Subject: Radial gripper for our robot cells

We build handling cells and need a double-acting pneumatic gripper with two jaws, each swinging 90 degrees outwards from parallel. After releasing a part the robot moves off straight ahead, so the open jaws must lie wholly behind the gripper's front face. We plan 1,500 a year.

Parts weigh up to 1.5 kg. They are held by friction between parallel jaws, 60 mm out from the swing axes, with a fourfold margin at a friction of 0.2. At 6 bar the two jaws together must give 20.2 Nm opening and 18.6 Nm closing, near parallel. Supply is 3 to 8 bar. Each jaw must stand, without damage, a static pull of 280 N along the gripper and a moment of 13.5 Nm about its swing axis. With air on, a closed jaw may have 0.1 degrees of play. A swing should take no more than half a second.

With the jaws closed, please stay within 85 x 46 x 145 mm and 950 g, and leave at least 45 mm clear between them.

These interfaces are fixed:
- Adapter plate: M6 threads with 9 mm centring sleeves, 50 mm apart on a broad side, and on a 50 x 28 mm diagonal at the base.
- Fingers: two M6 threads per jaw, 16.4 mm apart, with 9 mm sleeves.
- Air: M5 ports to ISO 16030, on a narrow side or through the adapter plate.
- Sensing: our 4 mm round cylinder switches, and brackets on four M3 threads, 42.8 x 8.4 mm.

The cells are dry and indoors, with some dust. Our fitters must be able to change a jaw without opening the air side.

The works that will build it has sheet metal, welding, CNC turning and milling, grinding and assembly. It buys in castings, extrusions, mouldings, forgings, sintered parts, heat treatment and coatings, and standard parts from the trade.

**Design reasoning**

## Torque is needed only where the jaws meet the part

The rated closing torque is 9.3 Nm a jaw, or 155 N at 60 mm. Two fingers at a friction of 0.2 then hold 62 N, which is 4.2 times the weight of 1.5 kg.

Three load cases count:
- both jaws sharing the piston's force at 8 bar
- one jaw meeting the work alone and taking all of it
- the static 280 N and 13.5 Nm on a jaw

## A 42 mm lever from a short stroke

A 32 mm piston gives 0.6 x 804.2 = 483 N at 6 bar. For 20.2 Nm it needs an effective lever of 42 mm, after friction. A constant lever that long is too bulky, so the ratio has to peak at parallel.

| Option | Sized at the limits | Verdict |
|---|---|---|
| Rack and pinions, 32 mm bore | 42 mm radius x 1.57 rad = 66 mm stroke, 42 mm more than the slot needs; about 172 mm long | over 145 mm |
| Rack and pinions, 24 mm stroke | 15.3 mm radius needs 1,320 N, a 53 mm bore | over 46 mm deep |
| Slotted jaws, 25 mm bore | 295 N x 54 mm = 15.9 Nm before friction | too weak |
| Slotted jaws, 32 mm bore | 483 N x 54 mm = 26 Nm before friction, 24.0 mm stroke | chosen |
| Curved slot | can spread the torque over the swing, but needs contour grinding after hardening | not needed |

A driver on the piston rod carries two rollers, each in a straight slot in a jaw. The rollers run on lines 9.6 mm inside the pivots. With the jaws closed the slot lies 21.5 degrees off the piston's axis and works as a wedge. The tangent of that angle is 0.39, well above a greased friction of 0.08, so it does not lock itself.

The price is torque elsewhere. The lever is 27 mm at 10 degrees and 10 mm in mid-swing. Fingers must therefore be made so that the jaws grip near parallel.

## Jaws that fold behind the front

The pivots stand 55.2 mm apart and leave 50 mm between the closed jaws. Fully open, a jaw's post lies at least 24 mm behind the cover's face. Its heel has a radius of 8.6 mm over a floor 9 mm below the pivot, so it clears by 0.4 mm.

With the jaws closed, the 13.5 Nm moment puts 13,500 / 19.8 = 680 N on the roller. The slot's inner prong is about 4.4 x 9 mm at its root, 11.4 mm from the roller, and sees 270 MPa. The jaw is case-hardened steel: hard flanks for the roller over a tough core.

## When one jaw touches first

The roller forces no longer balance, and the driver is pushed sideways. Without friction that is 483 / tan 21.5° = 1,230 N at 6 bar.

A bush on the rod would have to take this as bending. The wall between cylinder and head is only 9 mm thick and also holds the rod seal. Instead, a tongue on each cheek of the driver runs in an upright 12 mm way in the head. The thrust crosses the centre line 7 mm above the pins, within the tongues' height. The flanks have about 98 mm² and see 12.5 MPa; friction should lower the thrust to about 880 N, and to 800 N when closing. The wear ring guides the piston, and the rod touches only its seal.

## Holding 0.1 degrees

Pivot, roller bore and slot each have 0.01 mm of play. They are ground, sorted by size and paired to 0.005 to 0.011 mm. At worst that is 0.033 / 19.8, or 0.095 degrees.

Gripping takes up those three and leaves the play of the ways. At 0.035 mm it gives 0.035 x cos 21.5° / 19.8, or 0.094 degrees. The tongues are therefore ground to the measured ways of each lot.

## A cylinder between switch slots

The bore leaves 4.5 mm of wall at the middle of each broad face, and a switch slot is 4.8 mm deep. The slots therefore sit 12.5 mm off centre, where 3.6 mm of wall remains beside the bore. A magnet in the piston works the switches.

At 8 bar the end cap pushes on its retaining ring with 0.8 x 908 = 726 N, about 8 MPa on the groove's shoulder.

## What each piece is made from

| Piece | Count | Material | Process |
|---|---|---|---|
| Housing | 1 | aluminium 6061-T6 | milled from bar, cylinder fine-bored, hard anodised |
| Cover | 1 | aluminium 6061-T6 | milled, anodised |
| Jaw | 2 | 16MnCr5 | milled, case-hardened, ground |
| Pivot pin | 2 | 16MnCr5 | turned, case-hardened, centreless ground |
| Driver | 1 | 42CrMo4 | milled from quenched and tempered bar, tongues and cheeks ground |
| Roller | 2 | 100Cr6 | turned, hardened, ground |
| Piston rod | 1 | stainless steel 420 | turned, induction hardened, ground |
| Piston, piston disc, end cap | 1 each | aluminium 6061-T6 | turned, anodised |

At 1,500 a year, milling from bar suits the housing, which has features on five sides. An extruded profile would still need most of this milling. Milling asks for cutter radii: the pocket's corners are 5.5 mm, for a depth of 42.8 mm. Cylinder, guides and ways are cut wider by the coating's growth.

The jaw's slot ends in a 7.2 mm round, so that the grinding wheel runs out of the 7 mm flanks.

## Air, switches and bought parts

There is no cable or board in the gripper. The hoses screw into two M5 ports on one narrow side. Drillings join each port to a plugged inlet in the mounting face. An M5 screw with a 0.7 mm bore sits at the end of each port's thread and throttles the stroke.

Two bought parts come with each gripper and sit in the closing hose, close to the port: a pilot-operated check valve with a hand vent, and between it and the port a pressure switch set to 6 bar. The valve takes its pilot air from the opening hose. The model shows neither.

For parts of over 0.6 kg the supply must stand a few tenths of a bar above 6 to make up for the valve's spring. Before lifting them, the cell's controller waits until the switch has been on for 1 s: I estimate 0.39 s for the swing and about 0.4 s more to fill the 18 cm³ on the rod's side through the throttle. Lighter parts don't need the switch's signal, down to a supply of 3 bar: with 2.6 bar behind the valve the jaws hold about 25 N, over four times the weight of 0.6 kg.

Seals, wear ring, magnet, O-rings, retaining ring, 4 mm dowels, screws and plugs are bought. An M8 set screw in the cover stops the opening at 90 degrees. Closing normally ends on the work. With no work between the jaws, the piston meets the cap one degree past parallel.

## Building it and changing a jaw

1. Seat the throttles and fold the rod seal into its groove.
2. Press the dowels through driver and rollers, screw in the rod, and lower this group from the head.
3. Fit the piston's seal, wear ring, O-ring, magnet and disc. Push it in from the base and screw it to the rod.
4. Fit the cap and its retaining ring.
5. Slide each jaw over its roller, push in its pivot pin and lock it with a set screw.
6. Fit the cover, set the stop and fit the plugs.

The set screws lie under the two rear cover screws. To change a jaw, the fitter first shuts off and vents the supply and opens the check valve's hand vent, then removes the cover, backs out the set screw and draws the pin forwards by its M3 thread. No joint of the air side is opened.

## Against the brief

- **Swing and clear front:** met, 90 degrees each, with the posts 24 mm behind the front.
- **Torque:** to be tested. With a friction of 0.08 and 20 N of seal drag I estimate 22.0 Nm opening and 19.8 Nm closing, with 6 bar at the ports. If the supply itself is only 6 bar, the check valve's spring leaves about 5.6 bar for closing, or 18.4 Nm, which misses the 18.6 Nm: the valve must be one that takes no more than 0.3 bar. All these torques are at parallel; one degree open takes about 8% off, so the fingers must be set to meet the work at parallel.
- **1.5 kg part:** to be tested at 6 bar, where the rated torque gives 4.2 times. Missed at 3 bar, where the check valve's spring leaves about 2.6 bar and the jaws hold only 1.7 times the weight. The pressure switch in the closing hose keeps the robot from lifting such a part until 6 bar has stood there for 1 s, long enough to fill the cylinder through its throttle, and the check valve holds the grip if the supply drops on the way. Cells that must carry such parts at 3 bar also need a pressure booster, which the model lacks; its ratio and size have to be worked out from the cell's air use.
- **3 to 8 bar:** to be tested. At 3 bar the piston has 241 N opening and, behind the check valve, about 189 N closing, against the estimated 20 N of drag.
- **280 N pull:** met; the pivot pin sees 5 MPa in shear, and its core yields in shear at about 350 MPa.
- **13.5 Nm moment:** met, 270 MPa in the prong when closed, against a core yield of about 600 MPa, and less when open, where the roller sits nearer the prong's root.
- **Play:** to be tested. With air on and jaws closed I work out 0.095 degrees at worst, provided that friction holds the driver still in its ways when no part is gripped, and that the set screws hold the pivot pins still in their bores, where the slip fit has up to 0.024 mm. With the air off both plays add, to as much as 0.19 degrees, and a fully open jaw can also exceed 0.1.
- **Half a second:** to be tested; estimated 0.33 s opening and 0.39 s closing at 6 bar. The times at 3 bar have still to be worked out.
- **Size:** met, 74.6 x 41 x 130 mm within 85 x 46 x 145 mm.
- **Mass:** met for the gripper itself, about 840 g of 950 g, without the check valve and pressure switch in the hose. If these count too, they must be chosen to weigh under 110 g together.
- **Clear width:** met, 50 mm with the jaws parallel and 48 mm when they close on nothing, against 45 mm.
- **Interfaces:** met; M6 with 9 mm seats at 50 mm on a broad side, 50 x 28 mm at the base and 16.4 mm on the jaws, M5 ports on a narrow side, 4.4 mm slots for the switches and M3 threads at 42.8 x 8.4 mm.
- **Jaw change:** met, but a spare jaw must come with its own pivot pin and be ordered by its slot's size class.
- **Dust:** to be tested. The jaw slots have no wipers and rely on grease.

The hardest case is one jaw taking the whole force at 8 bar. The prong then sees 700 MPa without friction, and an estimated 510 MPa with it. The first is over the core's yield, and the second leaves little for the notch at the slot's end and for repeated loading. The prong must be made thicker at its root and its fatigue strength worked out. This needs a test before release.

design.py (build123d, millimetres) builds the pieces and their assembly, and ends with product, the parts list, where each made piece names the folder of its shop programs. Its other words: bodies: what moves as one, the first standing still; joins: how the copies of a body hold; joints: a tree, each at 0 in the pose drawn; flexible: thin and springy; stops: copies that meet at the end of a range; loops: pins that close a linkage; order: each copy with the way it comes from, and how far; show: about six seconds of the product at work; stands: false if it is held, hung or bolted down; mounted: what a wall, door or bench holds; along: threaded on before the wire is fixed; yearly: how many are made in a year; spec: the ratings, loads, sizes and flows of such a product; drives: what moves each axis; tools: tool points with their payload; tolerances: datums, sizes and fits that matter, by piece.

FILE: design.py
"""Double-acting pneumatic radial gripper, size 32, two jaws of 90 degrees each."""

from collections import namedtuple
from math import acos, asin, atan2, cos, degrees, hypot, pi, radians, sin, sqrt, tan

from build123d import *


# Tapped holes: size, pitch, depth of thread and of the drill's full diameter
Tap = namedtuple("Tap", "d pitch thread drill")
DRILL_POINT = 140
EDGE = 0.3  # broken edges and lead-ins
MOUTH = 0.15  # chamfer at tapped holes
RUN = 0.03  # play of running and slip fits; the housing's sizes hold after anodising
MATCHED = 0.01  # play of a jaw's pivot, roller bore and slot: ground to IT6, sorted by size and paired to 0.005 to 0.011
SEAL_LEAD_ANGLE, RING_LEAD_ANGLE = 20, 30  # lead-ins for lip seals and for O-rings

# Housing, outside
BODY_W, BODY_D, BODY_H = 66.4, 41, 56.6
HEAD_W, HEAD_D, HEAD_TOP = 74.4, 40.4, 98.8
HEAD_END_R = 60
CORNER_R = 0.5
GUIDE_W, GUIDE_FLOOR = 14.5, 70
PIVOT_X, PIVOT_Z, PIVOT_D = 27.6, 79, 6
POCKET_L, POCKET_R, POCKET_FLOOR = 63.6, 5.5, 56  # room for the driver and the lobes
WAY_W, WAY_FLANK = 12, 3.5  # an upright way in each guide wall takes the driver's side thrust on its flat flanks
WAY_SPAN = GUIDE_W + 2 * (WAY_FLANK + POCKET_R)

MOUNT_X, MOUNT_Z = 25, 50.7
MOUNT_TAP = Tap(6, 1, 16, 18)
MOUNT_CORE = 5.1  # lets an M5 screw through
SEAT_D, SEAT_DEPTH = 9, 2.1
SINK_D, SINK_DEPTH = 10, 5.5  # takes the head of an ISO 4762 M5 screw
BASE_HOLES = [(-MOUNT_X, -14), (MOUNT_X, 14)]

# Sensing: C-slots for 4 mm round proximity switches, M3 threads for sensor brackets
SENSOR_X, SENSOR_L, SENSOR_MOUTH = 12.5, 50.3, 3.6
SENSOR_D, SENSOR_SUNK, SENSOR_MOUTH_DEPTH = 4.4, 2.6, 3.6  # the round is drilled from the base
BRACKET_X, BRACKET_Z = 21.4, (35.8, 44.2)
BRACKET_TAP = Tap(3, 0.5, 5, 6.5)

# Air: ports M5 to ISO 16030. The lower one opens the jaws, the upper one closes them.
PORT_TAP = Tap(5, 0.8, 6.5, 8.5)
PORT_Y = 5.3
OPEN_PORT_Z, CLOSE_PORT_Z = 8, 44
PORTS = [(PORT_Y, OPEN_PORT_Z), (-PORT_Y, CLOSE_PORT_Z)]
INLET_X, INLET_Z = -23.3, (20.7, 36.6)  # plugged inlets in the mounting face
DUCT_D = 2.5
RISER_X, RISER_TOP = -25, (22.5, 45)  # drillings from the base join each inlet to its port
RISER_THREAD = 6.3
# Each port's thread runs on past the riser. A throttle is screwed down it, dry, until its dog seats in the drill's cone
THROTTLE_TAP = Tap(PORT_TAP.d, PORT_TAP.pitch, 14.1, 15.4)
THROTTLE_L, THROTTLE_DOG_D, THROTTLE_DOG_L = 6, 3.5, 2.7
THROTTLE_BORE = 0.7  # a stroke takes 0.33 s opening and 0.39 s closing at 6 bar
FEED_D, FEED_DEPTH = 1.7, 18.5  # from the throttle into the cylinder, measured from the port's face
GREASE_X, GREASE_Z = 5.7, 78.4  # the holes behind these plugs open into the ways
PLUG_L, PLUG_SUNK = 5, 0.1

# Cylinder
BORE_D, BORE_TOP = 32, 47
CAP_SEAT_D, CAP_SEAT_Z = 34, 7.8  # the piston seal passes groove and lower feed in this wider part, untouched; a cone leads it into the bore
CAP_LEAD = 0.4  # leads the cap's O-ring into the mouth and out of the groove
CLIP_GROOVE_D, CLIP_GROOVE_Z, CLIP_GROOVE_W = 35.7, 2.6, 1.6  # diameter, edge margin and width to DIN 472 for a 34 bore
CLIP_T, CLIP_B, CLIP_LUG, CLIP_EYE = 1.5, 3.3, 5.4, 2.5
ROD_SEAL_D, ROD_SEAL_Z, ROD_SEAL_ROOM = 14, 49, 3.2  # a closed groove: the seal is folded in, and hooked out to renew it
ROD_SEAL_L, WIPER_L = 2.8, 0.8
ROD_HOLE_D = 11.5

# Cover
COVER_T = 7
NOTCH_X, NOTCH_W = 19.5, 14.8
COVER_SCREW_X, COVER_SCREW_Y, COVER_SCREW_L = PIVOT_X, 15.1, 10
COVER_TAP = Tap(4, 0.7, 8.5, 10.5)
COVER_HOLE_D, COVER_SINK_D, COVER_SINK_DEPTH = 4.5, 7.6, 4.1
PILOT_W, PILOT_H, PILOT_GAP = 14.4, 1.5, 20  # rib that locates the cover between the guide walls, with a gap for the driver
STOP_D, STOP_PITCH, STOP_L = 8, 1.25, 8  # set to 90 degrees; a longer screw with a lock nut, an accessory, sets any smaller angle

# Jaw, measured from its pivot; +x is outward
JAW_W = GUIDE_W - 2 * RUN
POST_IN, POST_OUT, POST_FOOT, POST_TOP = -2.6, 9.7, 19.6, 50.8
HEEL_R, BLEND_R = 8.6, 3.5
FINGER_Z, FINGER_TAP_D = (27, 43.4), 6  # M6 threads with sleeve seats for the user's fingers
SWING = 90

# Slotted guide
DRIVE_ARM, DRIVE_DROP = 9.6, 17.5  # the roller of a closed jaw lies so far inside and below the pivot
SLOT_ANGLE, SLOT_W = 21.5, 7  # the angle is off the piston's axis
SLOT_END, SLOT_MOUTH = 8.4, 21.3  # along the slot: centre of its round end, start of its lead-in
SLOT_END_D = 7.2  # wider than the slot, so that the grinding wheel runs out; the roller turns back 1.0 short of its bottom
LOBE_W, LOBE_R, HUB_R, ROOT_R = 9, 22.5, 4.6, 0.5
OUTER_PRONG_R = 22  # the outer prong ends short of the lobe's rim, since its tip swings past the piston rod
PRONG_TIP = 3.4
HEEL_END, FLANK_END = -68, -60  # angles on the heel where the outer prong leaves it and the full width ends
LOBE_KNEE, LOBE_ROOT = (-11.5, 0.5), 12
SLOT_OFFSET = DRIVE_ARM * cos(radians(SLOT_ANGLE)) - DRIVE_DROP * sin(radians(SLOT_ANGLE))

# Driver, measured from its pins
DRIVE_X = PIVOT_X - DRIVE_ARM
DRIVER_W, DRIVER_TOP, DRIVER_CROWN, EYE_R = JAW_W, 12.3, 13, 4  # its cheeks run between the guide walls, like the jaws
TONGUE_W, TONGUE_SPAN = WAY_W - RUN, GUIDE_W + 2 * WAY_FLANK  # a tongue on each cheek runs in a way; ground to the lot's measured ways, with 0.02 to 0.035 of play
RUN_OUT_W, RUN_OUT_DEPTH = 4, 0.3  # for the grinding wheel, beside each tongue
FORK_W, WEB_L = LOBE_W + 0.6, 9
DRIVE_PIN_D, DRIVE_PIN_L = 4.01, 14  # ISO 8734 dowel 4 m6; a shouldered punch sets it just below both cheeks, and the guide walls shut it in
DRIVE_HOLE_D = 3.99  # 4 P7: a plain press fit on any dowel
ROLLER_D, ROLLER_BORE, ROLLER_L = SLOT_W - MATCHED, DRIVE_PIN_D + MATCHED, LOBE_W + 0.2
DRIVER_TAP = Tap(6, 1, 10.5, 12)

# Piston rod: the driver guides one end and the wear ring the other, so that it touches only its seal
ROD_D, ROD_L = 10, 35
ROD_LEAD, ROD_LEAD_L = 0.4, 1.5
SPIGOT_D, SPIGOT_L, SPIGOT_LEAD = 7, 9.8, 0.3
STUD_L, STUD_CHAMFER = 9, 0.7
RELIEF_D, RELIEF_L, RELIEF_R = 4.6, 2, 0.6
FLATS_AF, FLATS_L = 8, 2.5
ROD_TAP = Tap(4, 0.7, 7.5, 9)

# Piston, measured from its foot
PISTON_D, PISTON_H = 31.6, 11.8
FOOT_D, FOOT_H = 20, 1
SEAL_GROOVE_D, SEAL_GROOVE_Z, SEAL_GROOVE_W, PISTON_SEAL_L = 24, 2.5, 3.5, 3.25
BAND_SEAT_D, BAND_SEAT_Z, BAND_SEAT_W, BAND_L = 29, 7.7, 2.6, 2.5  # at the end of the stroke, seal and wear ring leave the upper feed open
RIM_D = 30.6
CUP_D, CUP_FLOOR = 26.2, 7.7
MAGNET_D, MAGNET_BORE, MAGNET_L = 26, 18, 4
SPIGOT_FLOOR = 3.4
ROD_RING, ROD_RING_ROOM_D, ROD_RING_ROOM_L = (SPIGOT_D, 1.5), 9.3, 2
PISTON_SCREW_L, PISTON_HOLE_D = 10, 4.5
DISC_D, DISC_T, DISC_HUB_D, DISC_HUB_L = RIM_D, 1.5, 17.8, 4.3  # only the hub bears: the rim clears piston and magnet
DISC_Z = CUP_FLOOR + DISC_HUB_L

# End cap, measured from the base
CAP_D, CAP_BOSS_D = CAP_SEAT_D - 0.1, 20
CAP_BOSS_Z, CAP_TOP = 0.5, 8  # pushed in, it stops on the bore's cone 0.2 higher: room for the retaining ring to spring in
CAP_RING, CAP_GROOVE_D, CAP_GROOVE_Z, CAP_GROOVE_W = (31, 1.5), 31.6, 4.9, 2
CAP_FLANGE_Z = CLIP_GROOVE_Z + CLIP_T
CAP_RECESS_D, CAP_RECESS_DEPTH = 10, 1.7  # clears the head of the piston screw

# Pivot pin, with a thread to pull it by
PIVOT_L = 40
PIVOT_PIN_D = PIVOT_D - 0.01  # 6 g6: it stands still in the housing's H7 bores
JAW_BORE = PIVOT_PIN_D + MATCHED  # 6 JS6, ground: each jaw is paired with its pin
PIVOT_LEAD = 0.8
GREASE_GROOVE_D, GREASE_GROOVE_W = 5.5, 3  # holds grease in the middle of the jaw's bore
PULLER_TAP = Tap(3, 0.5, 6, 7.5)

# A set screw under each rear cover screw stands in a groove of the pivot pin
LOCK_TAP, LOCK_L = Tap(COVER_TAP.d, COVER_TAP.pitch, 19, 20.5), 5
LOCK_GROOVE_D, LOCK_GROOVE_W = 5.4, 3.8
LOCK_GROOVE_Z = PIVOT_L / 2 - COVER_SCREW_Y - LOCK_GROOVE_W / 2

# Heights with the jaws closed
COVER_TOP = HEAD_TOP + COVER_T
DRIVE_Z = PIVOT_Z - DRIVE_DROP
ROD_Z = DRIVE_Z - EYE_R - ROD_L
PISTON_Z = ROD_Z - DISC_T - DISC_Z
BORE_FOOT = CAP_SEAT_Z + (CAP_SEAT_D - BORE_D) / 2 / tan(radians(SEAL_LEAD_ANGLE))
CAP_LEAD_L = CAP_LEAD / tan(radians(RING_LEAD_ANGLE))
CLIP_GROOVE_TOP, ROD_SEAL_TOP = CLIP_GROOVE_Z + CLIP_GROOVE_W, ROD_SEAL_Z + ROD_SEAL_ROOM


def piston_travel(opening):
    """Travel of the piston from the closed position, for a jaw opened by so many degrees."""
    slant = radians(SLOT_ANGLE + opening)
    return DRIVE_DROP + (SLOT_OFFSET - DRIVE_ARM * cos(slant)) / sin(slant)


def jaw_opening(travel):
    """The other way round: the jaw's angle for a travel of the piston."""
    drop = DRIVE_DROP - travel
    return degrees(atan2(DRIVE_ARM, drop) - asin(SLOT_OFFSET / hypot(DRIVE_ARM, drop))) - SLOT_ANGLE


# The slot is a wedge: its lever is 54 mm with the jaws closed, 27 mm at 10 degrees and 10 mm in mid-swing.
# Closed, at 6 bar, with greased friction of 0.08 and 20 N of seal drag, both jaws give 22.0 Nm opening and 19.8 Nm closing (rated 20.2 and 18.6).
# A jaw that meets the work alone thrusts the driver aside with 800 N, which is 8 MPa on the flanks of the ways.
# Under air a closed jaw has less than the rated 0.1 degrees of play: unloaded that of pivot, roller and slot, gripping that of the ways.
STROKE = piston_travel(SWING)
OVERTRAVEL = PISTON_Z - CAP_TOP  # one degree past parallel, so that the workpiece takes the force
STOP_Z = DRIVE_Z + STROKE + DRIVER_TOP + STOP_L

FRONT = Plane((0, -BODY_D / 2, 0), x_dir=(1, 0, 0), z_dir=(0, -1, 0))
BACK = Plane((0, BODY_D / 2, 0), x_dir=(-1, 0, 0), z_dir=(0, 1, 0))
PORT_END = Plane((-BODY_W / 2, 0, 0), x_dir=(0, -1, 0), z_dir=(-1, 0, 0))
BASE = Plane((0, 0, 0), x_dir=(1, 0, 0), z_dir=(0, 0, -1))
HEAD_INSET = (BODY_D - HEAD_D) / 2
ON_END = (Align.CENTER, Align.CENTER, Align.MIN)


def core(tap):
    return tap.d - tap.pitch


def point_length(d):
    return d / 2 / tan(radians(DRILL_POINT / 2))


def tapped(tap):
    return [(tap.d, tap.thread), (core(tap), tap.drill)]


def polar(r, angle):
    return r * cos(radians(angle)), r * sin(radians(angle))


def in_slot(along, across):
    """A point of the jaw, from its distance along the slot and across it, toward the piston's axis."""
    s, c = sin(radians(SLOT_ANGLE)), cos(radians(SLOT_ANGLE))
    return -along * s - (SLOT_OFFSET + across) * c, -along * c + (SLOT_OFFSET + across) * s


def on_lobe_rim(across):
    rim = LOBE_R if across > 0 else OUTER_PRONG_R
    return in_slot(sqrt(rim**2 - (SLOT_OFFSET + across) ** 2), across)


def pairs(a, b):
    return [(i * a, j * b) for i in (-1, 1) for j in (-1, 1)]


class SteppedHole(BasePartObject):
    """A hole of (diameter, depth) steps below each location, with a chamfered mouth, ending flat or in the drill's point."""

    def __init__(self, steps, mouth=0.0, point=True):
        r = steps[0][0] / 2
        outline, top = [(0, 0), (r + mouth, 0)], mouth
        for d, depth in steps:
            outline += [(d / 2, -top), (d / 2, -depth)]
            top = depth
        outline.append((0, -top - point * point_length(steps[-1][0])))
        section = Face(Wire.make_polygon([(x, 0, z) for x, z in dict.fromkeys(outline)]))
        super().__init__(Solid.revolve(section, 360, Axis.Z), mode=Mode.SUBTRACT)


def section(outline):
    """The half section of a round piece, from (diameter, z) corners."""
    with BuildSketch(Plane.XZ) as half:
        Polygon(*[(d / 2, z) for d, z in outline], align=None)
    return half.sketch


def head_outline():
    """Flat broad faces and convex ends, shared by the head and the cover."""
    x, y = HEAD_W / 2 - HEAD_END_R + sqrt(HEAD_END_R**2 - HEAD_D**2 / 4), HEAD_D / 2
    with BuildSketch() as outline:
        with BuildLine():
            for side in (-1, 1):
                ThreePointArc((side * x, -y), (side * HEAD_W / 2, 0), (side * x, y))
                Line((-x, side * y), (x, side * y))
        make_face()
        fillet(outline.vertices(), CORNER_R)
    return outline.sketch


def way_outline():
    """Both ways, seen from above."""
    with BuildSketch() as outline:
        RectangleRounded(WAY_W, WAY_SPAN, POCKET_R)
    return outline.sketch


def make_housing():
    lead = CAP_SEAT_D + 2 * CAP_LEAD
    with BuildPart() as housing:
        with BuildSketch():
            RectangleRounded(BODY_W, BODY_D, CORNER_R)
        extrude(amount=BODY_H)
        extrude(Plane.XY.offset(BODY_H) * head_outline(), amount=HEAD_TOP - BODY_H, dir=(0, 0, 1))

        # Jaw guides, the driver's ways and the pocket between them
        with Locations((0, 0, GUIDE_FLOOR)):
            Box(HEAD_W + 2, GUIDE_W, HEAD_TOP, align=ON_END, mode=Mode.SUBTRACT)
        extrude(Plane.XY.offset(POCKET_FLOOR) * way_outline(), amount=HEAD_TOP - POCKET_FLOOR, mode=Mode.SUBTRACT)
        chamfer(housing.edges().group_by(Axis.Z)[-1], EDGE)
        with BuildSketch(Plane.XY.offset(POCKET_FLOOR)):
            RectangleRounded(POCKET_L, GUIDE_W, POCKET_R)
        extrude(amount=GUIDE_FLOOR - POCKET_FLOOR, mode=Mode.SUBTRACT)
        for y, tap in ((-COVER_SCREW_Y, COVER_TAP), (COVER_SCREW_Y, LOCK_TAP)):
            with Locations((-COVER_SCREW_X, y, HEAD_TOP), (COVER_SCREW_X, y, HEAD_TOP)):
                SteppedHole(tapped(tap), MOUTH)

        # Cylinder, with the seat of the cap and the grooves of the retaining ring and the rod seal
        revolve(section([
            (0, 0), (lead, 0), (CAP_SEAT_D, CAP_LEAD_L), (CAP_SEAT_D, CLIP_GROOVE_Z), (CLIP_GROOVE_D, CLIP_GROOVE_Z), (CLIP_GROOVE_D, CLIP_GROOVE_TOP),
            (lead, CLIP_GROOVE_TOP), (CAP_SEAT_D, CLIP_GROOVE_TOP + CAP_LEAD_L), (CAP_SEAT_D, CAP_SEAT_Z), (BORE_D, BORE_FOOT), (BORE_D, BORE_TOP),
            (0, BORE_TOP)]), Axis.Z, mode=Mode.SUBTRACT)
        with Locations(BASE.offset(-BORE_TOP)):
            SteppedHole([(ROD_HOLE_D, POCKET_FLOOR - BORE_TOP)], EDGE, point=False)
        with Locations((0, 0, ROD_SEAL_Z)):
            Cylinder(ROD_SEAL_D / 2, ROD_SEAL_ROOM, align=ON_END, mode=Mode.SUBTRACT)

        # Both broad faces: pivot bores, grease holes and sensor slots
        for face in (FRONT, BACK):
            with Locations(face.offset(-HEAD_INSET)):
                with Locations((-PIVOT_X, PIVOT_Z), (PIVOT_X, PIVOT_Z)):
                    SteppedHole([(PIVOT_D, HEAD_D / 2)], EDGE, point=False)
                with Locations((-GREASE_X, GREASE_Z), (GREASE_X, GREASE_Z)):
                    SteppedHole(tapped(PORT_TAP), MOUTH)
            with BuildSketch(face):
                with Locations((-SENSOR_X, 0), (SENSOR_X, 0)):
                    SlotCenterToCenter(2 * SENSOR_L, SENSOR_MOUTH, rotation=90)
            extrude(amount=-SENSOR_MOUTH_DEPTH, mode=Mode.SUBTRACT)
            with BuildSketch(face):
                with Locations((-SENSOR_X, 0), (SENSOR_X, 0)):
                    SlotCenterToCenter(2 * SENSOR_L, SENSOR_MOUTH + 2 * EDGE, rotation=90)
            extrude(amount=-2 * EDGE, taper=45, mode=Mode.SUBTRACT)
        with Locations(BASE), Locations(*pairs(SENSOR_X, BODY_D / 2 - SENSOR_SUNK)):
            SteppedHole([(SENSOR_D, SENSOR_L)])

        # Mounting holes and bracket threads
        for face, recess, depth, mouth in ((FRONT, SINK_D, SINK_DEPTH, MOUTH), (BACK, SEAT_D, SEAT_DEPTH, EDGE)):
            with Locations(face), Locations((-MOUNT_X, MOUNT_Z), (MOUNT_X, MOUNT_Z)):
                SteppedHole([(recess, depth)], mouth, point=False)
                with Locations((0, 0, -depth)):
                    SteppedHole([(MOUNT_TAP.d, MOUNT_TAP.thread - depth), (MOUNT_CORE, BODY_D / 2)], MOUTH, point=False)
        with Locations(FRONT), Locations(*[(x, z) for x in (-BRACKET_X, BRACKET_X) for z in BRACKET_Z]):
            SteppedHole(tapped(BRACKET_TAP), MOUTH)
        with Locations(BASE), Locations(*[(x, -y) for x, y in BASE_HOLES]):
            SteppedHole([(SEAT_D, SEAT_DEPTH), (MOUNT_TAP.d, MOUNT_TAP.thread), (MOUNT_CORE, MOUNT_TAP.drill)], EDGE)

        # Air ways: side port, riser, inlet and throttle seat for each chamber
        for (y, z), inlet_z, riser_top in zip(PORTS, INLET_Z, RISER_TOP):
            with Locations(BASE), Locations((RISER_X, -y)):
                SteppedHole([(PORT_TAP.d, RISER_THREAD), (core(PORT_TAP), riser_top)], MOUTH)
            with Locations(PORT_END), Locations((-y, z)):
                SteppedHole(tapped(THROTTLE_TAP), MOUTH)
                SteppedHole([(FEED_D, FEED_DEPTH)])
            with Locations(BACK), Locations((-INLET_X, inlet_z)):
                SteppedHole(tapped(PORT_TAP), MOUTH)
                SteppedHole([(DUCT_D, BODY_D / 2 - y)])
    return housing.part


def make_cover():
    with BuildPart() as cover:
        extrude(head_outline(), amount=COVER_T, dir=(0, 0, 1))
        chamfer(cover.edges().group_by(Axis.Z)[0] + cover.edges().group_by(Axis.Z)[-1], EDGE)
        with BuildSketch():
            Rectangle(2 * NOTCH_X, PILOT_W)
            Rectangle(PILOT_GAP, PILOT_W, mode=Mode.SUBTRACT)
        extrude(amount=-PILOT_H)
        chamfer(cover.edges().filter_by(Axis.X).group_by(Axis.Z)[0], EDGE)
        with BuildSketch():
            with Locations((-HEAD_W / 2, 0), (HEAD_W / 2, 0)):
                Rectangle(HEAD_W - 2 * NOTCH_X, NOTCH_W)
        extrude(amount=COVER_T, mode=Mode.SUBTRACT)
        with Locations(Plane.XY.offset(COVER_T)):
            with Locations(*pairs(COVER_SCREW_X, COVER_SCREW_Y)):
                SteppedHole([(COVER_SINK_D, COVER_SINK_DEPTH), (COVER_HOLE_D, COVER_T)], MOUTH, point=False)
            SteppedHole([(STOP_D, COVER_T)], MOUTH, point=False)
    return cover.part


def jaw_profile():
    """Post, heel and slotted lobe, seen along the pivot."""
    step = POST_OUT - HEEL_R
    blend_foot = POST_FOOT - sqrt(BLEND_R**2 - (BLEND_R - step) ** 2)
    half = SLOT_W / 2
    flank_end = SLOT_END + sqrt(SLOT_END_D**2 - SLOT_W**2) / 2
    with BuildSketch() as profile:
        with BuildLine():
            Polyline(on_lobe_rim(half + PRONG_TIP), LOBE_KNEE, (POST_IN, LOBE_ROOT), (POST_IN, POST_TOP), (POST_OUT, POST_TOP), (POST_OUT, POST_FOOT))
            RadiusArc((POST_OUT, POST_FOOT), (HEEL_R, blend_foot), -BLEND_R)
            Line((HEEL_R, blend_foot), (HEEL_R, 0))
            RadiusArc((HEEL_R, 0), polar(HEEL_R, HEEL_END), HEEL_R)
            Line(polar(HEEL_R, HEEL_END), on_lobe_rim(-half - PRONG_TIP))
            RadiusArc(on_lobe_rim(-half - PRONG_TIP), on_lobe_rim(-half), OUTER_PRONG_R)
            Line(on_lobe_rim(-half), in_slot(flank_end, -half))
            ThreePointArc(in_slot(flank_end, -half), in_slot(SLOT_END - SLOT_END_D / 2, 0), in_slot(flank_end, half))
            Line(in_slot(flank_end, half), on_lobe_rim(half))
            RadiusArc(on_lobe_rim(half), on_lobe_rim(half + PRONG_TIP), LOBE_R)
        make_face()
        Polygon(in_slot(SLOT_MOUTH, half), in_slot(SLOT_MOUTH + 2, half + 2), in_slot(SLOT_MOUTH + 2, -half - 2), in_slot(SLOT_MOUTH, -half),
                align=None, mode=Mode.SUBTRACT)
        for corner, radius in (((POST_IN, LOBE_ROOT), BLEND_R), (polar(HEEL_R, HEEL_END), BLEND_R), (LOBE_KNEE, HUB_R)):
            fillet(profile.vertices().sort_by_distance((*corner, 0))[0], radius)
    return profile.sketch


def lobe_relief():
    """Where the jaw is thinned to run inside the driver's fork."""
    touch = FLANK_END - degrees(acos(HUB_R / HEEL_R))
    far = Vector(polar(HUB_R, touch)) + Vector(polar(2 * HEEL_R, touch + 90))
    edge = -LOBE_R - 2
    with BuildSketch() as relief:
        with BuildLine():
            Polyline(polar(HUB_R, touch), far, (far.X, edge), (edge, edge), (edge, POST_FOOT), (-HUB_R, POST_FOOT), (-HUB_R, 0))
            RadiusArc((-HUB_R, 0), polar(HUB_R, touch), -HUB_R)
        make_face()
    return relief.sketch


def jaw_flank():
    """The part of the profile that has the jaw's full width and runs between the guide walls."""
    return jaw_profile() - lobe_relief()


def make_jaw():
    with BuildPart() as relief:
        extrude(Plane.XZ.offset(LOBE_W / 2) * lobe_relief(), amount=JAW_W, dir=(0, -1, 0))
        fillet(relief.edges().group_by(Axis.Y)[-1], ROOT_R)
        mirror(about=Plane.XZ)
    with BuildPart() as jaw:
        extrude(Plane.XZ * jaw_flank(), amount=JAW_W / 2, both=True)
        chamfer(jaw.edges().group_by(Axis.Y)[0] + jaw.edges().group_by(Axis.Y)[-1], EDGE)
        extrude(Plane.XZ * jaw_profile(), amount=LOBE_W / 2 + 2 * ROOT_R, both=True)
        add(relief.part, mode=Mode.SUBTRACT)
        for side in (-1, 1):
            with Locations(Plane((0, side * JAW_W / 2, 0), z_dir=(0, side, 0))):
                SteppedHole([(JAW_BORE, JAW_W / 2)], EDGE, point=False)
        with Locations(Plane.YZ.offset(POST_OUT)), Locations(*[(0, z) for z in FINGER_Z]):
            SteppedHole([(SEAT_D, SEAT_DEPTH)], EDGE, point=False)
        for x, side in ((POST_OUT - SEAT_DEPTH, 1), (POST_IN, -1)):
            with Locations(*[Plane((x, 0, z), z_dir=(side, 0, 0)) for z in FINGER_Z]):
                SteppedHole([(FINGER_TAP_D, (POST_OUT - POST_IN) / 2)], MOUTH, point=False)
    return jaw.part


def driver_profile():
    """The trapezoidal outline, seen along the drive pins."""
    reach = Vector(DRIVER_CROWN / 2 - DRIVE_X, DRIVER_TOP)
    touch = degrees(atan2(reach.Y, reach.X) - acos(EYE_R / reach.length))
    shoulder = Vector(DRIVE_X, 0) + Vector(polar(EYE_R, touch))
    with BuildSketch() as profile:
        with BuildLine():
            Line((0, -EYE_R), (DRIVE_X, -EYE_R))
            ThreePointArc((DRIVE_X, -EYE_R), (DRIVE_X + EYE_R, 0), shoulder)
            Polyline(shoulder, (DRIVER_CROWN / 2, DRIVER_TOP), (0, DRIVER_TOP))
            mirror(about=Plane.YZ)
        make_face()
    return profile.sketch


def tongue_outline():
    """The tongues, seen along the drive pins. With the jaws closed, a roller's thrust passes through them, 7 above the pins."""
    with BuildSketch() as outline:
        with Locations((0, (DRIVER_TOP - EYE_R) / 2)):
            RectangleRounded(TONGUE_W, DRIVER_TOP + EYE_R, CORNER_R)
    return outline.sketch


def make_driver():
    with BuildPart() as driver:
        extrude(Plane.XZ * driver_profile(), amount=DRIVER_W / 2, both=True)
        with BuildSketch():
            with Locations((0, -DRIVER_W / 2), (0, DRIVER_W / 2)):
                Rectangle(TONGUE_W + 2 * RUN_OUT_W, 2 * RUN_OUT_DEPTH)
        extrude(amount=2 * DRIVER_TOP, both=True, mode=Mode.SUBTRACT)
        extrude(Plane.XZ * tongue_outline(), amount=TONGUE_SPAN / 2, both=True)
        chamfer(driver.edges().group_by(Axis.Y)[0] + driver.edges().group_by(Axis.Y)[-1], EDGE)
        with BuildSketch():
            with Locations((-WEB_L / 2 - DRIVE_X, 0), (WEB_L / 2 + DRIVE_X, 0)):
                Rectangle(2 * DRIVE_X, FORK_W)
        extrude(amount=2 * DRIVER_TOP, both=True, mode=Mode.SUBTRACT)
        for side in (-1, 1):
            with Locations(Plane((0, side * DRIVER_W / 2, 0), x_dir=(1, 0, 0), z_dir=(0, side, 0))), Locations((-DRIVE_X, 0), (DRIVE_X, 0)):
                SteppedHole([(DRIVE_HOLE_D, DRIVER_W / 2)], EDGE, point=False)
        with Locations(BASE.offset(EYE_R)):
            SteppedHole(tapped(DRIVER_TAP), MOUTH)
    return driver.part


def make_piston_rod():
    spigot, rod, stud, end = SPIGOT_D - RUN, ROD_D - RUN, DRIVER_TAP.d, ROD_L + STUD_L
    with BuildPart() as piston_rod:
        revolve(section([
            (0, -SPIGOT_L), (spigot - 2 * SPIGOT_LEAD, -SPIGOT_L), (spigot, 2 * SPIGOT_LEAD - SPIGOT_L), (spigot, 0),
            (rod - 2 * ROD_LEAD, 0), (rod, ROD_LEAD_L), (rod, ROD_L), (RELIEF_D, ROD_L), (RELIEF_D, ROD_L + RELIEF_L),
            (stud, ROD_L + RELIEF_L), (stud, end - STUD_CHAMFER), (stud - 2 * STUD_CHAMFER, end), (0, end)]), Axis.Z)
        fillet(piston_rod.edges().filter_by(GeomType.CIRCLE).filter_by(lambda e: abs(e.radius - RELIEF_D / 2) < 0.01), RELIEF_R)
        with Locations(*[(0, side * (FLATS_AF + ROD_D) / 2, ROD_L - FLATS_L) for side in (-1, 1)]):
            Box(ROD_D, ROD_D, FLATS_L, align=ON_END, mode=Mode.SUBTRACT)
        with Locations(BASE.offset(SPIGOT_L)):
            SteppedHole(tapped(ROD_TAP), MOUTH)
    return piston_rod.part


def make_piston():
    seat, seat_top, groove_top = BAND_SEAT_D - RUN, BAND_SEAT_Z + BAND_SEAT_W, SEAL_GROOVE_Z + SEAL_GROOVE_W
    with BuildPart() as piston:
        revolve(section([
            (0, 0), (FOOT_D, 0), (FOOT_D, FOOT_H), (PISTON_D - 2 * EDGE, FOOT_H), (PISTON_D, FOOT_H + EDGE),
            (PISTON_D, SEAL_GROOVE_Z), (SEAL_GROOVE_D, SEAL_GROOVE_Z), (SEAL_GROOVE_D, groove_top), (PISTON_D, groove_top),
            (PISTON_D, BAND_SEAT_Z - EDGE), (PISTON_D - 2 * EDGE, BAND_SEAT_Z), (seat, BAND_SEAT_Z),
            (seat, seat_top), (RIM_D, seat_top), (RIM_D, PISTON_H - EDGE), (RIM_D - 2 * EDGE, PISTON_H), (0, PISTON_H)]), Axis.Z)
        with Locations((0, 0, PISTON_H)):
            SteppedHole([(CUP_D, PISTON_H - CUP_FLOOR)], EDGE, point=False)
        with Locations((0, 0, CUP_FLOOR)):
            SteppedHole([(ROD_RING_ROOM_D, ROD_RING_ROOM_L), (SPIGOT_D, CUP_FLOOR - SPIGOT_FLOOR)], MOUTH, point=False)
        with Locations(BASE):
            SteppedHole([(PISTON_HOLE_D, PISTON_H)], point=False)
    return piston.part


def make_piston_disc():
    with BuildPart() as disc:
        revolve(section([
            (0, -DISC_HUB_L), (DISC_HUB_D - 2 * EDGE, -DISC_HUB_L), (DISC_HUB_D, EDGE - DISC_HUB_L), (DISC_HUB_D, 0),
            (DISC_D, 0), (DISC_D, DISC_T - EDGE), (DISC_D - 2 * EDGE, DISC_T), (0, DISC_T)]), Axis.Z)
        with Locations((0, 0, DISC_T)):
            SteppedHole([(SPIGOT_D, DISC_T + DISC_HUB_L)], MOUTH, point=False)
    return disc.part


def make_end_cap():
    groove_top = CAP_GROOVE_Z + CAP_GROOVE_W
    with BuildPart() as cap:
        revolve(section([
            (0, CAP_BOSS_Z), (CAP_BOSS_D - 2 * EDGE, CAP_BOSS_Z), (CAP_BOSS_D, CAP_BOSS_Z + EDGE), (CAP_BOSS_D, CAP_FLANGE_Z),
            (CAP_D, CAP_FLANGE_Z), (CAP_D, CAP_GROOVE_Z), (CAP_GROOVE_D, CAP_GROOVE_Z), (CAP_GROOVE_D, groove_top), (CAP_D, groove_top),
            (CAP_D, CAP_TOP - EDGE), (CAP_D - 2 * EDGE, CAP_TOP), (0, CAP_TOP)]), Axis.Z)
        with Locations((0, 0, CAP_TOP)):
            SteppedHole([(CAP_RECESS_D, CAP_RECESS_DEPTH)])
    return cap.part


def make_pivot_pin():
    d, groove_top = PIVOT_PIN_D, LOCK_GROOVE_Z + LOCK_GROOVE_W
    low, high = (PIVOT_L - GREASE_GROOVE_W) / 2, (PIVOT_L + GREASE_GROOVE_W) / 2
    with BuildPart() as pin:
        revolve(section([
            (0, 0), (d - 2 * EDGE, 0), (d, PIVOT_LEAD), (d, LOCK_GROOVE_Z), (LOCK_GROOVE_D, LOCK_GROOVE_Z), (LOCK_GROOVE_D, groove_top),
            (d, groove_top), (d, low), (GREASE_GROOVE_D, low), (GREASE_GROOVE_D, high), (d, high),
            (d, PIVOT_L - EDGE), (d - 2 * EDGE, PIVOT_L), (0, PIVOT_L)]), Axis.Z)
        with Locations((0, 0, PIVOT_L)):
            SteppedHole(tapped(PULLER_TAP), MOUTH)
    return pin.part


def ring(outer, bore, length, edge=0.0):
    with BuildPart() as body:
        Cylinder(outer / 2, length, align=ON_END)
        Hole(bore / 2)
        if edge:
            chamfer(body.edges().filter_by(GeomType.CIRCLE), edge)
    return body.part


def make_roller():
    return ring(ROLLER_D, ROLLER_BORE, ROLLER_L, EDGE)


# Bought parts


def make_magnet_ring():
    return ring(MAGNET_D, MAGNET_BORE, MAGNET_L)


def make_wear_ring():
    with BuildPart() as band:
        add(ring(BORE_D - 2 * RUN, BAND_SEAT_D, BAND_L))
        with Locations((BORE_D / 2, 0, 0)):
            Box(2 * (BORE_D - BAND_SEAT_D), 1, BAND_L, align=ON_END, mode=Mode.SUBTRACT)
    return band.part


def make_piston_seal():
    """Double-acting seal at its free size: a lip toward each chamber."""
    lip, waist, h = BORE_D + 1, BORE_D - 0.4, PISTON_SEAL_L
    with BuildPart() as seal:
        revolve(section([
            (SEAL_GROOVE_D, 0), (waist, 0), (lip, 0.15 * h), (lip, 0.3 * h), (waist, h / 2),
            (lip, 0.7 * h), (lip, 0.85 * h), (waist, h), (SEAL_GROOVE_D, h)]), Axis.Z)
    return seal.part


def make_rod_seal():
    """U-cup at its free size, its sealing lips toward the cylinder and its wiper lip toward the head."""
    inner, outer, middle, h = ROD_D - 0.4, ROD_SEAL_D + 0.3, (ROD_D + ROD_SEAL_D) / 2, ROD_SEAL_L
    with BuildPart() as seal:
        revolve(section([
            (ROD_D + 0.2, 0.8 * h), (inner, 0.15 * h), (ROD_D, 0), (middle - 0.8, 0), (middle, h / 2),
            (middle + 0.8, 0), (ROD_SEAL_D, 0), (outer, 0.15 * h), (ROD_SEAL_D, h),
            (ROD_HOLE_D - 0.2, h), (ROD_D + 0.3, h + WIPER_L), (inner, h + WIPER_L)]), Axis.Z)
    return seal.part


def o_ring(bore, cord):
    with BuildPart() as seal:
        Torus((bore + cord) / 2, cord / 2)
    return seal.part


def make_retaining_ring():
    r, gap, off_centre = CLIP_GROOVE_D / 2, 7, 0.7
    eyes = [polar(r - CLIP_LUG / 2 - 0.6, side * 23) for side in (-1, 1)]
    with BuildPart() as clip:
        with BuildSketch():
            Circle(r)
            with Locations((off_centre, 0)):
                Circle(r - CLIP_B + off_centre, mode=Mode.SUBTRACT)
            with Locations(*eyes):
                Circle(CLIP_LUG / 2)
                Circle(CLIP_EYE / 2, mode=Mode.SUBTRACT)
            with Locations((r, 0)):
                Rectangle(r, gap, mode=Mode.SUBTRACT)
        extrude(amount=CLIP_T)
    return clip.part


def make_drive_pin():
    with BuildPart() as pin:
        Cylinder(DRIVE_PIN_D / 2, DRIVE_PIN_L, align=ON_END)
        chamfer(pin.edges().filter_by(GeomType.CIRCLE), EDGE)
    return pin.part


def socket_screw(d, length, head, key, socket_depth):
    """A shank below z = 0, the (diameter, z) corners of its head above, and a hexagon socket."""
    tip = min(0.12 * d, 0.6)
    with BuildPart() as screw:
        revolve(section([(0, -length), (d - 2 * tip, -length), (d, tip - length), *head, (0, head[-1][1])]), Axis.Z)
        with BuildSketch(Plane.XY.offset(head[-1][1])):
            RegularPolygon(key / 2, 6, major_radius=False, rotation=30)
        extrude(amount=-socket_depth, mode=Mode.SUBTRACT)
    return screw.part


def make_cover_screw():
    return socket_screw(COVER_TAP.d, COVER_SCREW_L, [(4, 0), (7, 0), (7, 3.6), (6.3, 4)], 3, 2.2)


def make_piston_screw():
    return socket_screw(ROD_TAP.d, PISTON_SCREW_L, [(4, 0), (7.6, 0), (7.6, 0.3), (6.9, 0.9), (3.1, 2.2)], 2.5, 1.3)


def set_screw(d, length, socket_depth):
    return socket_screw(d, length, [(d, -EDGE), (d - 2 * EDGE, 0)], d / 2, socket_depth)


def make_stop_screw():
    return set_screw(STOP_D, STOP_L, 3.1)


def make_plug():
    return set_screw(PORT_TAP.d, PLUG_L, 2)


def make_pivot_lock():
    return set_screw(LOCK_TAP.d, LOCK_L, 2)


def make_throttle():
    with BuildPart() as throttle:
        add(set_screw(THROTTLE_TAP.d, THROTTLE_L - THROTTLE_DOG_L, 2))
        with Locations((0, 0, -THROTTLE_L)):
            Cylinder(THROTTLE_DOG_D / 2, THROTTLE_DOG_L, align=ON_END)
        Hole(THROTTLE_BORE / 2)
    return throttle.part

if __name__ == "__main__":
    jaw, pivot_pin, roller, drive_pin = make_jaw(), make_pivot_pin(), make_roller(), make_drive_pin()
    cover_screw, plug, pivot_lock, throttle = make_cover_screw(), make_plug(), make_pivot_lock(), make_throttle()
    to_front = (90, 0, 0)
    throttle_seat = THROTTLE_TAP.drill + point_length(core(THROTTLE_TAP) - THROTTLE_DOG_D)
    head_faces = [face.offset(-HEAD_INSET - PLUG_SUNK) for face in (FRONT, BACK)]
    assembly = Compound(children=[
        Location((0, 0, 0)) * make_housing(),  # Housing-1
        Location((0, 0, HEAD_TOP)) * make_cover(),  # Cover-1
        Location((PIVOT_X, 0, PIVOT_Z)) * jaw,  # Jaw-1
        Location((-PIVOT_X, 0, PIVOT_Z), (0, 0, 180)) * jaw,  # Jaw-2
        *[Location((x, PIVOT_L / 2, PIVOT_Z), to_front) * pivot_pin for x in (PIVOT_X, -PIVOT_X)],  # Pivot pin
        *[Location((x, COVER_SCREW_Y, PIVOT_Z + LOCK_GROOVE_D / 2 + LOCK_L)) * pivot_lock for x in (PIVOT_X, -PIVOT_X)],  # Pivot set screw
        Location((0, 0, DRIVE_Z)) * make_driver(),  # Driver-1
        *[Location((x, DRIVE_PIN_L / 2, DRIVE_Z), to_front) * drive_pin for x in (DRIVE_X, -DRIVE_X)],  # Drive pin
        *[Location((x, ROLLER_L / 2, DRIVE_Z), to_front) * roller for x in (DRIVE_X, -DRIVE_X)],  # Roller
        Location((0, 0, ROD_Z)) * make_piston_rod(),  # Piston rod-1
        Location((0, 0, PISTON_Z)) * make_piston(),  # Piston-1
        Location((0, 0, PISTON_Z + DISC_Z)) * make_piston_disc(),  # Piston disc-1
        Location((0, 0, PISTON_Z + CUP_FLOOR)) * make_magnet_ring(),  # Magnet ring-1
        Location((0, 0, PISTON_Z + BAND_SEAT_Z)) * make_wear_ring(),  # Wear ring-1
        Location((0, 0, PISTON_Z + SEAL_GROOVE_Z + (SEAL_GROOVE_W - PISTON_SEAL_L) / 2)) * make_piston_seal(),  # Piston seal-1
        Location((0, 0, PISTON_Z + CUP_FLOOR - ROD_RING_ROOM_L / 2)) * o_ring(*ROD_RING),  # Rod O-ring-1
        Location((0, 0, PISTON_Z), (180, 0, 0)) * make_piston_screw(),  # Piston screw-1
        Location((0, 0, ROD_SEAL_TOP - ROD_SEAL_L)) * make_rod_seal(),  # Rod seal-1
        Location((0, 0, 0)) * make_end_cap(),  # End cap-1
        Location((0, 0, CAP_GROOVE_Z + CAP_GROOVE_W / 2)) * o_ring(*CAP_RING),  # Cap O-ring-1
        Location((0, 0, CLIP_GROOVE_Z)) * make_retaining_ring(),  # Retaining ring-1
        *[Location((x, y, COVER_TOP - COVER_SINK_DEPTH), (0, 0, 15)) * cover_screw for x, y in pairs(COVER_SCREW_X, COVER_SCREW_Y)],  # Cover screw
        Location((0, 0, STOP_Z), (0, 0, 15)) * make_stop_screw(),  # Stop screw-1
        *[face.location * Location((x, GREASE_Z, 0)) * plug for face in head_faces for x in (-GREASE_X, GREASE_X)],  # Grease plug
        *[BACK.location * Location((-INLET_X, z, -PLUG_SUNK)) * plug for z in INLET_Z],  # Inlet plug
        *[Location((RISER_X, y, PLUG_SUNK), (180, 0, 0)) * plug for y, _ in PORTS],  # Base plug
        *[PORT_END.location * Location((-y, z, THROTTLE_L - throttle_seat)) * throttle for y, z in PORTS],  # Throttle screw
    ])


def copies(name, count):
    return [f"{name}-{i + 1}" for i in range(count)]


def thread(male, tap, start, end):
    return {"male": male, "d": tap.d, "pitch": tap.pitch, "from": start, "to": end}


UP, DOWN, FORWARD, BACKWARD, LEFT = [0, 0, 1], [0, 0, -1], [0, -1, 0], [0, 1, 0], [-1, 0, 0]
SLOT_X, SLOT_Z = sin(radians(SLOT_ANGLE)), cos(radians(SLOT_ANGLE))
RATED_BAR, MOST_BAR, OPENING_TIME = 6, 8, 0.359
RATED_FORCE = round(pi * BORE_D**2 / 4 * RATED_BAR / 10)
OPENING_TORQUE, JAW_FORCE, JAW_MOMENT = 20240, 280, 13.5  # N mm for both jaws; static limits of one jaw in N and N m
FINGER_AT = [PIVOT_X + POST_IN, 0, PIVOT_Z + FINGER_Z[1]]
SHAFT_BAND, ROLLER_BORE_BAND = [-0.002, 0.006], [-0.008, 0]  # on the drawn sizes; the pivot pin's is 6 g6

# Supply: compressed air, 3 to 8 bar, from the machine's 5/2 valve, which also carries the stop circuit.
# The gripper has no wiring of its own; the user's 24 V switches lie in the C-slots and sense the magnet ring.
product = {
    "name": "Pneumatic radial gripper",
    "yearly": 1500,
    "pieces": {
        "Housing": {"folder": "housing", "material": "aluminium 6061-T6", "finish": "anodised aluminium"},
        "Cover": {"folder": "cover", "material": "aluminium 6061-T6", "finish": "anodised aluminium"},
        "Jaw": {"folder": "jaw", "material": "case-hardening steel 16MnCr5", "finish": "#c6c8cb steel"},
        "Pivot pin": {"folder": "pivot_pin", "material": "case-hardening steel 16MnCr5", "finish": "#c6c8cb steel"},
        "Driver": {"folder": "driver", "material": "alloy steel 42CrMo4", "finish": "blackened steel",
                   "threads": [thread(False, DRIVER_TAP, [0, 0, -EYE_R], [0, 0, DRIVER_TAP.thread - EYE_R])]},
        "Roller": {"folder": "roller", "material": "bearing steel 100Cr6", "finish": "steel"},
        "Piston rod": {"folder": "piston_rod", "material": "stainless steel 420", "finish": "stainless steel",
                       "threads": [thread(True, DRIVER_TAP, [0, 0, ROD_L + RELIEF_L], [0, 0, ROD_L + STUD_L])]},
        "Piston": {"folder": "piston", "material": "aluminium 6061-T6", "finish": "anodised aluminium"},
        "Piston disc": {"folder": "piston_disc", "material": "aluminium 6061-T6", "finish": "anodised aluminium"},
        "End cap": {"folder": "end_cap", "material": "aluminium 6061-T6", "finish": "anodised aluminium"},
        "Drive pin": {"bought": "hardened and ground dowel pin ISO 8734 4 m6 x 14", "material": "bearing steel 100Cr6", "finish": "steel", "grams": 1.4},
        "Rod seal": {"bought": "pneumatic rod seal with wiper lip, polyurethane, 10 x 14 x 2.8 / 3.6", "material": "TPU", "finish": "blue plastic", "grams": 0.2},
        "Piston seal": {"bought": "pneumatic piston seal, polyurethane, double-acting, 32 x 24 x 3.25", "material": "TPU", "finish": "blue plastic", "grams": 1.5},
        "Wear ring": {"bought": "split piston guide ring 32 x 29 x 2.5", "material": "acetal (POM)", "finish": "white plastic", "grams": 0.5, "flexible": True},
        "Magnet ring": {"bought": "bonded neodymium ring magnet 26 x 18 x 4, axially magnetised", "material": "bonded NdFeB", "finish": "dark grey plastic", "grams": 6.6},
        "Rod O-ring": {"bought": "ORING 7x1.5", "material": "rubber NBR"},
        "Cap O-ring": {"bought": "ORING 31x1.5", "material": "rubber NBR"},
        "Retaining ring": {"bought": "internal retaining ring (circlip) DIN 472 34 x 1.5", "material": "spring steel", "finish": "blackened steel", "grams": 3.2, "flexible": True},
        "Piston screw": {"bought": f"ISO7380 M4x{PISTON_SCREW_L}"},
        "Cover screw": {"bought": f"ISO4762 M4x{COVER_SCREW_L}", "finish": "zinc steel"},
        "Stop screw": {"bought": f"ISO4026 M8x{STOP_L}", "finish": "zinc steel"},
        "Grease plug": {"bought": f"ISO4026 M5x{PLUG_L}", "finish": "zinc steel"},
        "Inlet plug": {"bought": f"ISO4026 M5x{PLUG_L}", "finish": "zinc steel"},
        "Base plug": {"bought": f"ISO4026 M5x{PLUG_L}", "finish": "zinc steel"},
        "Pivot set screw": {"bought": f"ISO4026 M4x{LOCK_L}"},
        "Throttle screw": {"bought": f"orifice set screw M5 x {THROTTLE_L} with dog point and a {THROTTLE_BORE} bore", "material": "brass C360", "finish": "brass", "grams": 0.6,
                           "threads": [thread(True, THROTTLE_TAP, [0, 0, 0], [0, 0, THROTTLE_DOG_L - THROTTLE_L])]},
    },
    # Bands from which the pairs are sorted: the pivot pin is picked for the jaw's bore, the roller for its slot (7 JS6), the drive pin for the roller
    "tolerances": {
        "Jaw": {"features": [{"at": [JAW_BORE / 2, JAW_W / 4, 0], "size": "JS6"}]},
        "Pivot pin": {"features": [{"at": [PIVOT_PIN_D / 2, 0, z], "size": SHAFT_BAND} for z in (LOCK_GROOVE_Z / 2, PIVOT_L / 4, 3 * PIVOT_L / 4)]},
        "Roller": {"features": [{"at": [ROLLER_D / 2, 0, ROLLER_L / 2], "size": SHAFT_BAND}, {"at": [ROLLER_BORE / 2, 0, ROLLER_L / 2], "size": ROLLER_BORE_BAND}]},
    },
    "bodies": {
        "housing": ["Housing-1"],
        "piston": ["Piston-1", "Piston disc-1", "Magnet ring-1", "Wear ring-1", "Piston seal-1", "Rod O-ring-1", "Piston screw-1",
                   "Piston rod-1", "Driver-1", *copies("Drive pin", 2)],
        "right roller": ["Roller-1"],
        "left roller": ["Roller-2"],
        "right jaw": ["Jaw-1"],
        "left jaw": ["Jaw-2"],
    },
    "joins": [
        # Pressed through the greased roller, which a sprung pilot in the anvil holds on centre; a spacer fills the fork beside the roller and backs the upper cheek
        *[[pin, "Driver-1", "press"] for pin in copies("Drive pin", 2)],
        ["Magnet ring-1", "Piston-1", "glue"],
        *[[plug, "Housing-1", "glue"] for plug in copies("Inlet plug", 2) + copies("Base plug", 2) + copies("Grease plug", 4)],
        *[[screw, "Housing-1", "glue"] for screw in copies("Pivot set screw", 2) + copies("Cover screw", 4)],
        ["Piston screw-1", "Piston rod-1", "glue"],
        ["Piston rod-1", "Driver-1", "glue"],
        ["Stop screw-1", "Cover-1", "glue"],
    ],
    "joints": [
        {"name": "piston", "type": "slide", "on": "housing", "moves": "piston", "at": [0, 0, PISTON_Z], "axis": UP, "range": [-OVERTRAVEL, STROKE]},
        {"name": "right jaw", "type": "hinge", "on": "housing", "moves": "right jaw", "at": [PIVOT_X, 0, PIVOT_Z], "axis": BACKWARD, "range": [jaw_opening(-OVERTRAVEL), SWING]},
        {"name": "left jaw", "type": "hinge", "on": "housing", "moves": "left jaw", "at": [-PIVOT_X, 0, PIVOT_Z], "axis": FORWARD, "range": [jaw_opening(-OVERTRAVEL), SWING]},
        {"name": "right roller", "type": "hinge", "on": "piston", "moves": "right roller", "at": [DRIVE_X, 0, DRIVE_Z], "axis": BACKWARD},
        {"name": "left roller", "type": "hinge", "on": "piston", "moves": "left roller", "at": [-DRIVE_X, 0, DRIVE_Z], "axis": FORWARD},
    ],
    "loops": [
        {"between": ["right jaw", "right roller"], "type": "slot", "at": [DRIVE_X, 0, DRIVE_Z], "axis": BACKWARD, "along": [SLOT_X, 0, SLOT_Z]},
        {"between": ["left jaw", "left roller"], "type": "slot", "at": [-DRIVE_X, 0, DRIVE_Z], "axis": BACKWARD, "along": [-SLOT_X, 0, SLOT_Z]},
    ],
    "stops": [
        {"joint": "piston", "at": STROKE, "between": ["Driver-1", "Stop screw-1"]},
        {"joint": "piston", "at": -OVERTRAVEL, "between": ["Piston-1", "End cap-1"]},
    ],
    # Forces when opening, at 6 and 8 bar; closing, the rod takes a tenth off them. The speed is the mean of a stroke
    "drives": [{"joint": "piston", "by": ["Housing-1", "Piston-1"], "rated": RATED_FORCE,
                "peak": round(RATED_FORCE * MOST_BAR / RATED_BAR), "speed": round(STROKE / OPENING_TIME)}],
    "tools": [{"on": "Jaw-1", "at": FINGER_AT, "payload_kg": 0.75}, {"on": "Jaw-2", "at": [-FINGER_AT[0], *FINGER_AT[1:]], "payload_kg": 0.75}],
    "order": [
        {"put": ["Housing-1"]},
        {"put": copies("Throttle screw", 2), "from": LEFT, "travel": 20},
        {"put": ["Rod seal-1"], "from": DOWN, "travel": 60},
        {"group": "drive", "steps": [
            {"put": ["Driver-1"]},
            {"put": copies("Roller", 2), "from": UP, "travel": 20},
            {"put": copies("Drive pin", 2), "from": FORWARD, "travel": 20},
            {"put": ["Piston rod-1"], "from": DOWN, "travel": 15}]},
        {"put": ["@drive"], "from": UP, "travel": 95},
        {"group": "plunger", "steps": [
            {"put": ["Piston-1"]},
            {"put": ["Piston seal-1"], "from": DOWN, "travel": 12},
            {"put": ["Wear ring-1"], "from": UP, "travel": 10},
            {"put": ["Rod O-ring-1"], "from": UP, "travel": 10},
            {"put": ["Magnet ring-1"], "from": UP, "travel": 10},
            {"put": ["Piston disc-1"], "from": UP, "travel": 10}]},
        {"put": ["@plunger"], "from": DOWN, "travel": 30},
        {"put": ["Piston screw-1"], "from": DOWN, "travel": 30},
        {"group": "cap", "steps": [
            {"put": ["End cap-1"]},
            {"put": ["Cap O-ring-1"], "from": UP, "travel": 8}]},
        {"put": ["@cap"], "from": DOWN, "travel": 15},
        {"put": ["Retaining ring-1"], "from": DOWN, "travel": 10},
        {"put": ["Jaw-1"], "from": [SLOT_X, 0, SLOT_Z], "travel": 50},
        {"put": ["Jaw-2"], "from": [-SLOT_X, 0, SLOT_Z], "travel": 50},
        {"put": copies("Pivot pin", 2), "from": FORWARD, "travel": 45},
        {"put": copies("Pivot set screw", 2), "from": UP, "travel": 20},
        {"put": ["Cover-1"], "from": UP, "travel": 40},
        {"put": copies("Cover screw", 4), "from": UP, "travel": 20},
        {"put": ["Stop screw-1"], "from": UP, "travel": 15},
        {"put": ["Grease plug-1", "Grease plug-2"], "from": FORWARD, "travel": 10},
        {"put": ["Grease plug-3", "Grease plug-4", *copies("Inlet plug", 2)], "from": BACKWARD, "travel": 10},
        {"put": copies("Base plug", 2), "from": DOWN, "travel": 10},
    ],
    "show": [
        {"move": {"piston": STROKE}, "seconds": 1.5},
        {"move": {"piston": 0}, "seconds": 1.5},
        {"move": {"piston": piston_travel(20)}, "seconds": 0.7},
        {"move": {"piston": -OVERTRAVEL}, "seconds": 0.7},
        {"move": {"piston": STROKE}, "seconds": 0.8},
        {"move": {"piston": 0}, "seconds": 0.8},
    ],
    "stands": False,
    "mounted": ["Housing-1"],
    "spec": {
        "grams": 840,
        "size": [74, None, 132],
        "mates": [["Housing-1", "M5"], ["Housing-1", "M6"], ["Jaw-1", "M6"], ["Jaw-2", "M6"]],
        # The jaws share the piston's force, and give this torque at the closed position only; in mid-swing it is a fifth
        "work": [{"drive": "piston", "by": "fluid", "out": jaw, "travel": SWING, "newtons": OPENING_TORQUE / 2, "rated": RATED_FORCE} for jaw in ("right jaw", "left jaw")],
        "loads": [{"in": "Housing-1", "bar": MOST_BAR},
                  {"on": "Jaw-1", "newtons": JAW_FORCE, "way": UP, "at": FINGER_AT},
                  {"joint": "right jaw", "newton_metres": JAW_MOMENT}],
        "flows": [{"of": "air", "bar": MOST_BAR, "in": [1 - BODY_W / 2, y, z], "out": [2 - BORE_D / 2, y, max(z, CAP_TOP + FOOT_H)], "bore": THROTTLE_BORE} for y, z in PORTS],
    },
}
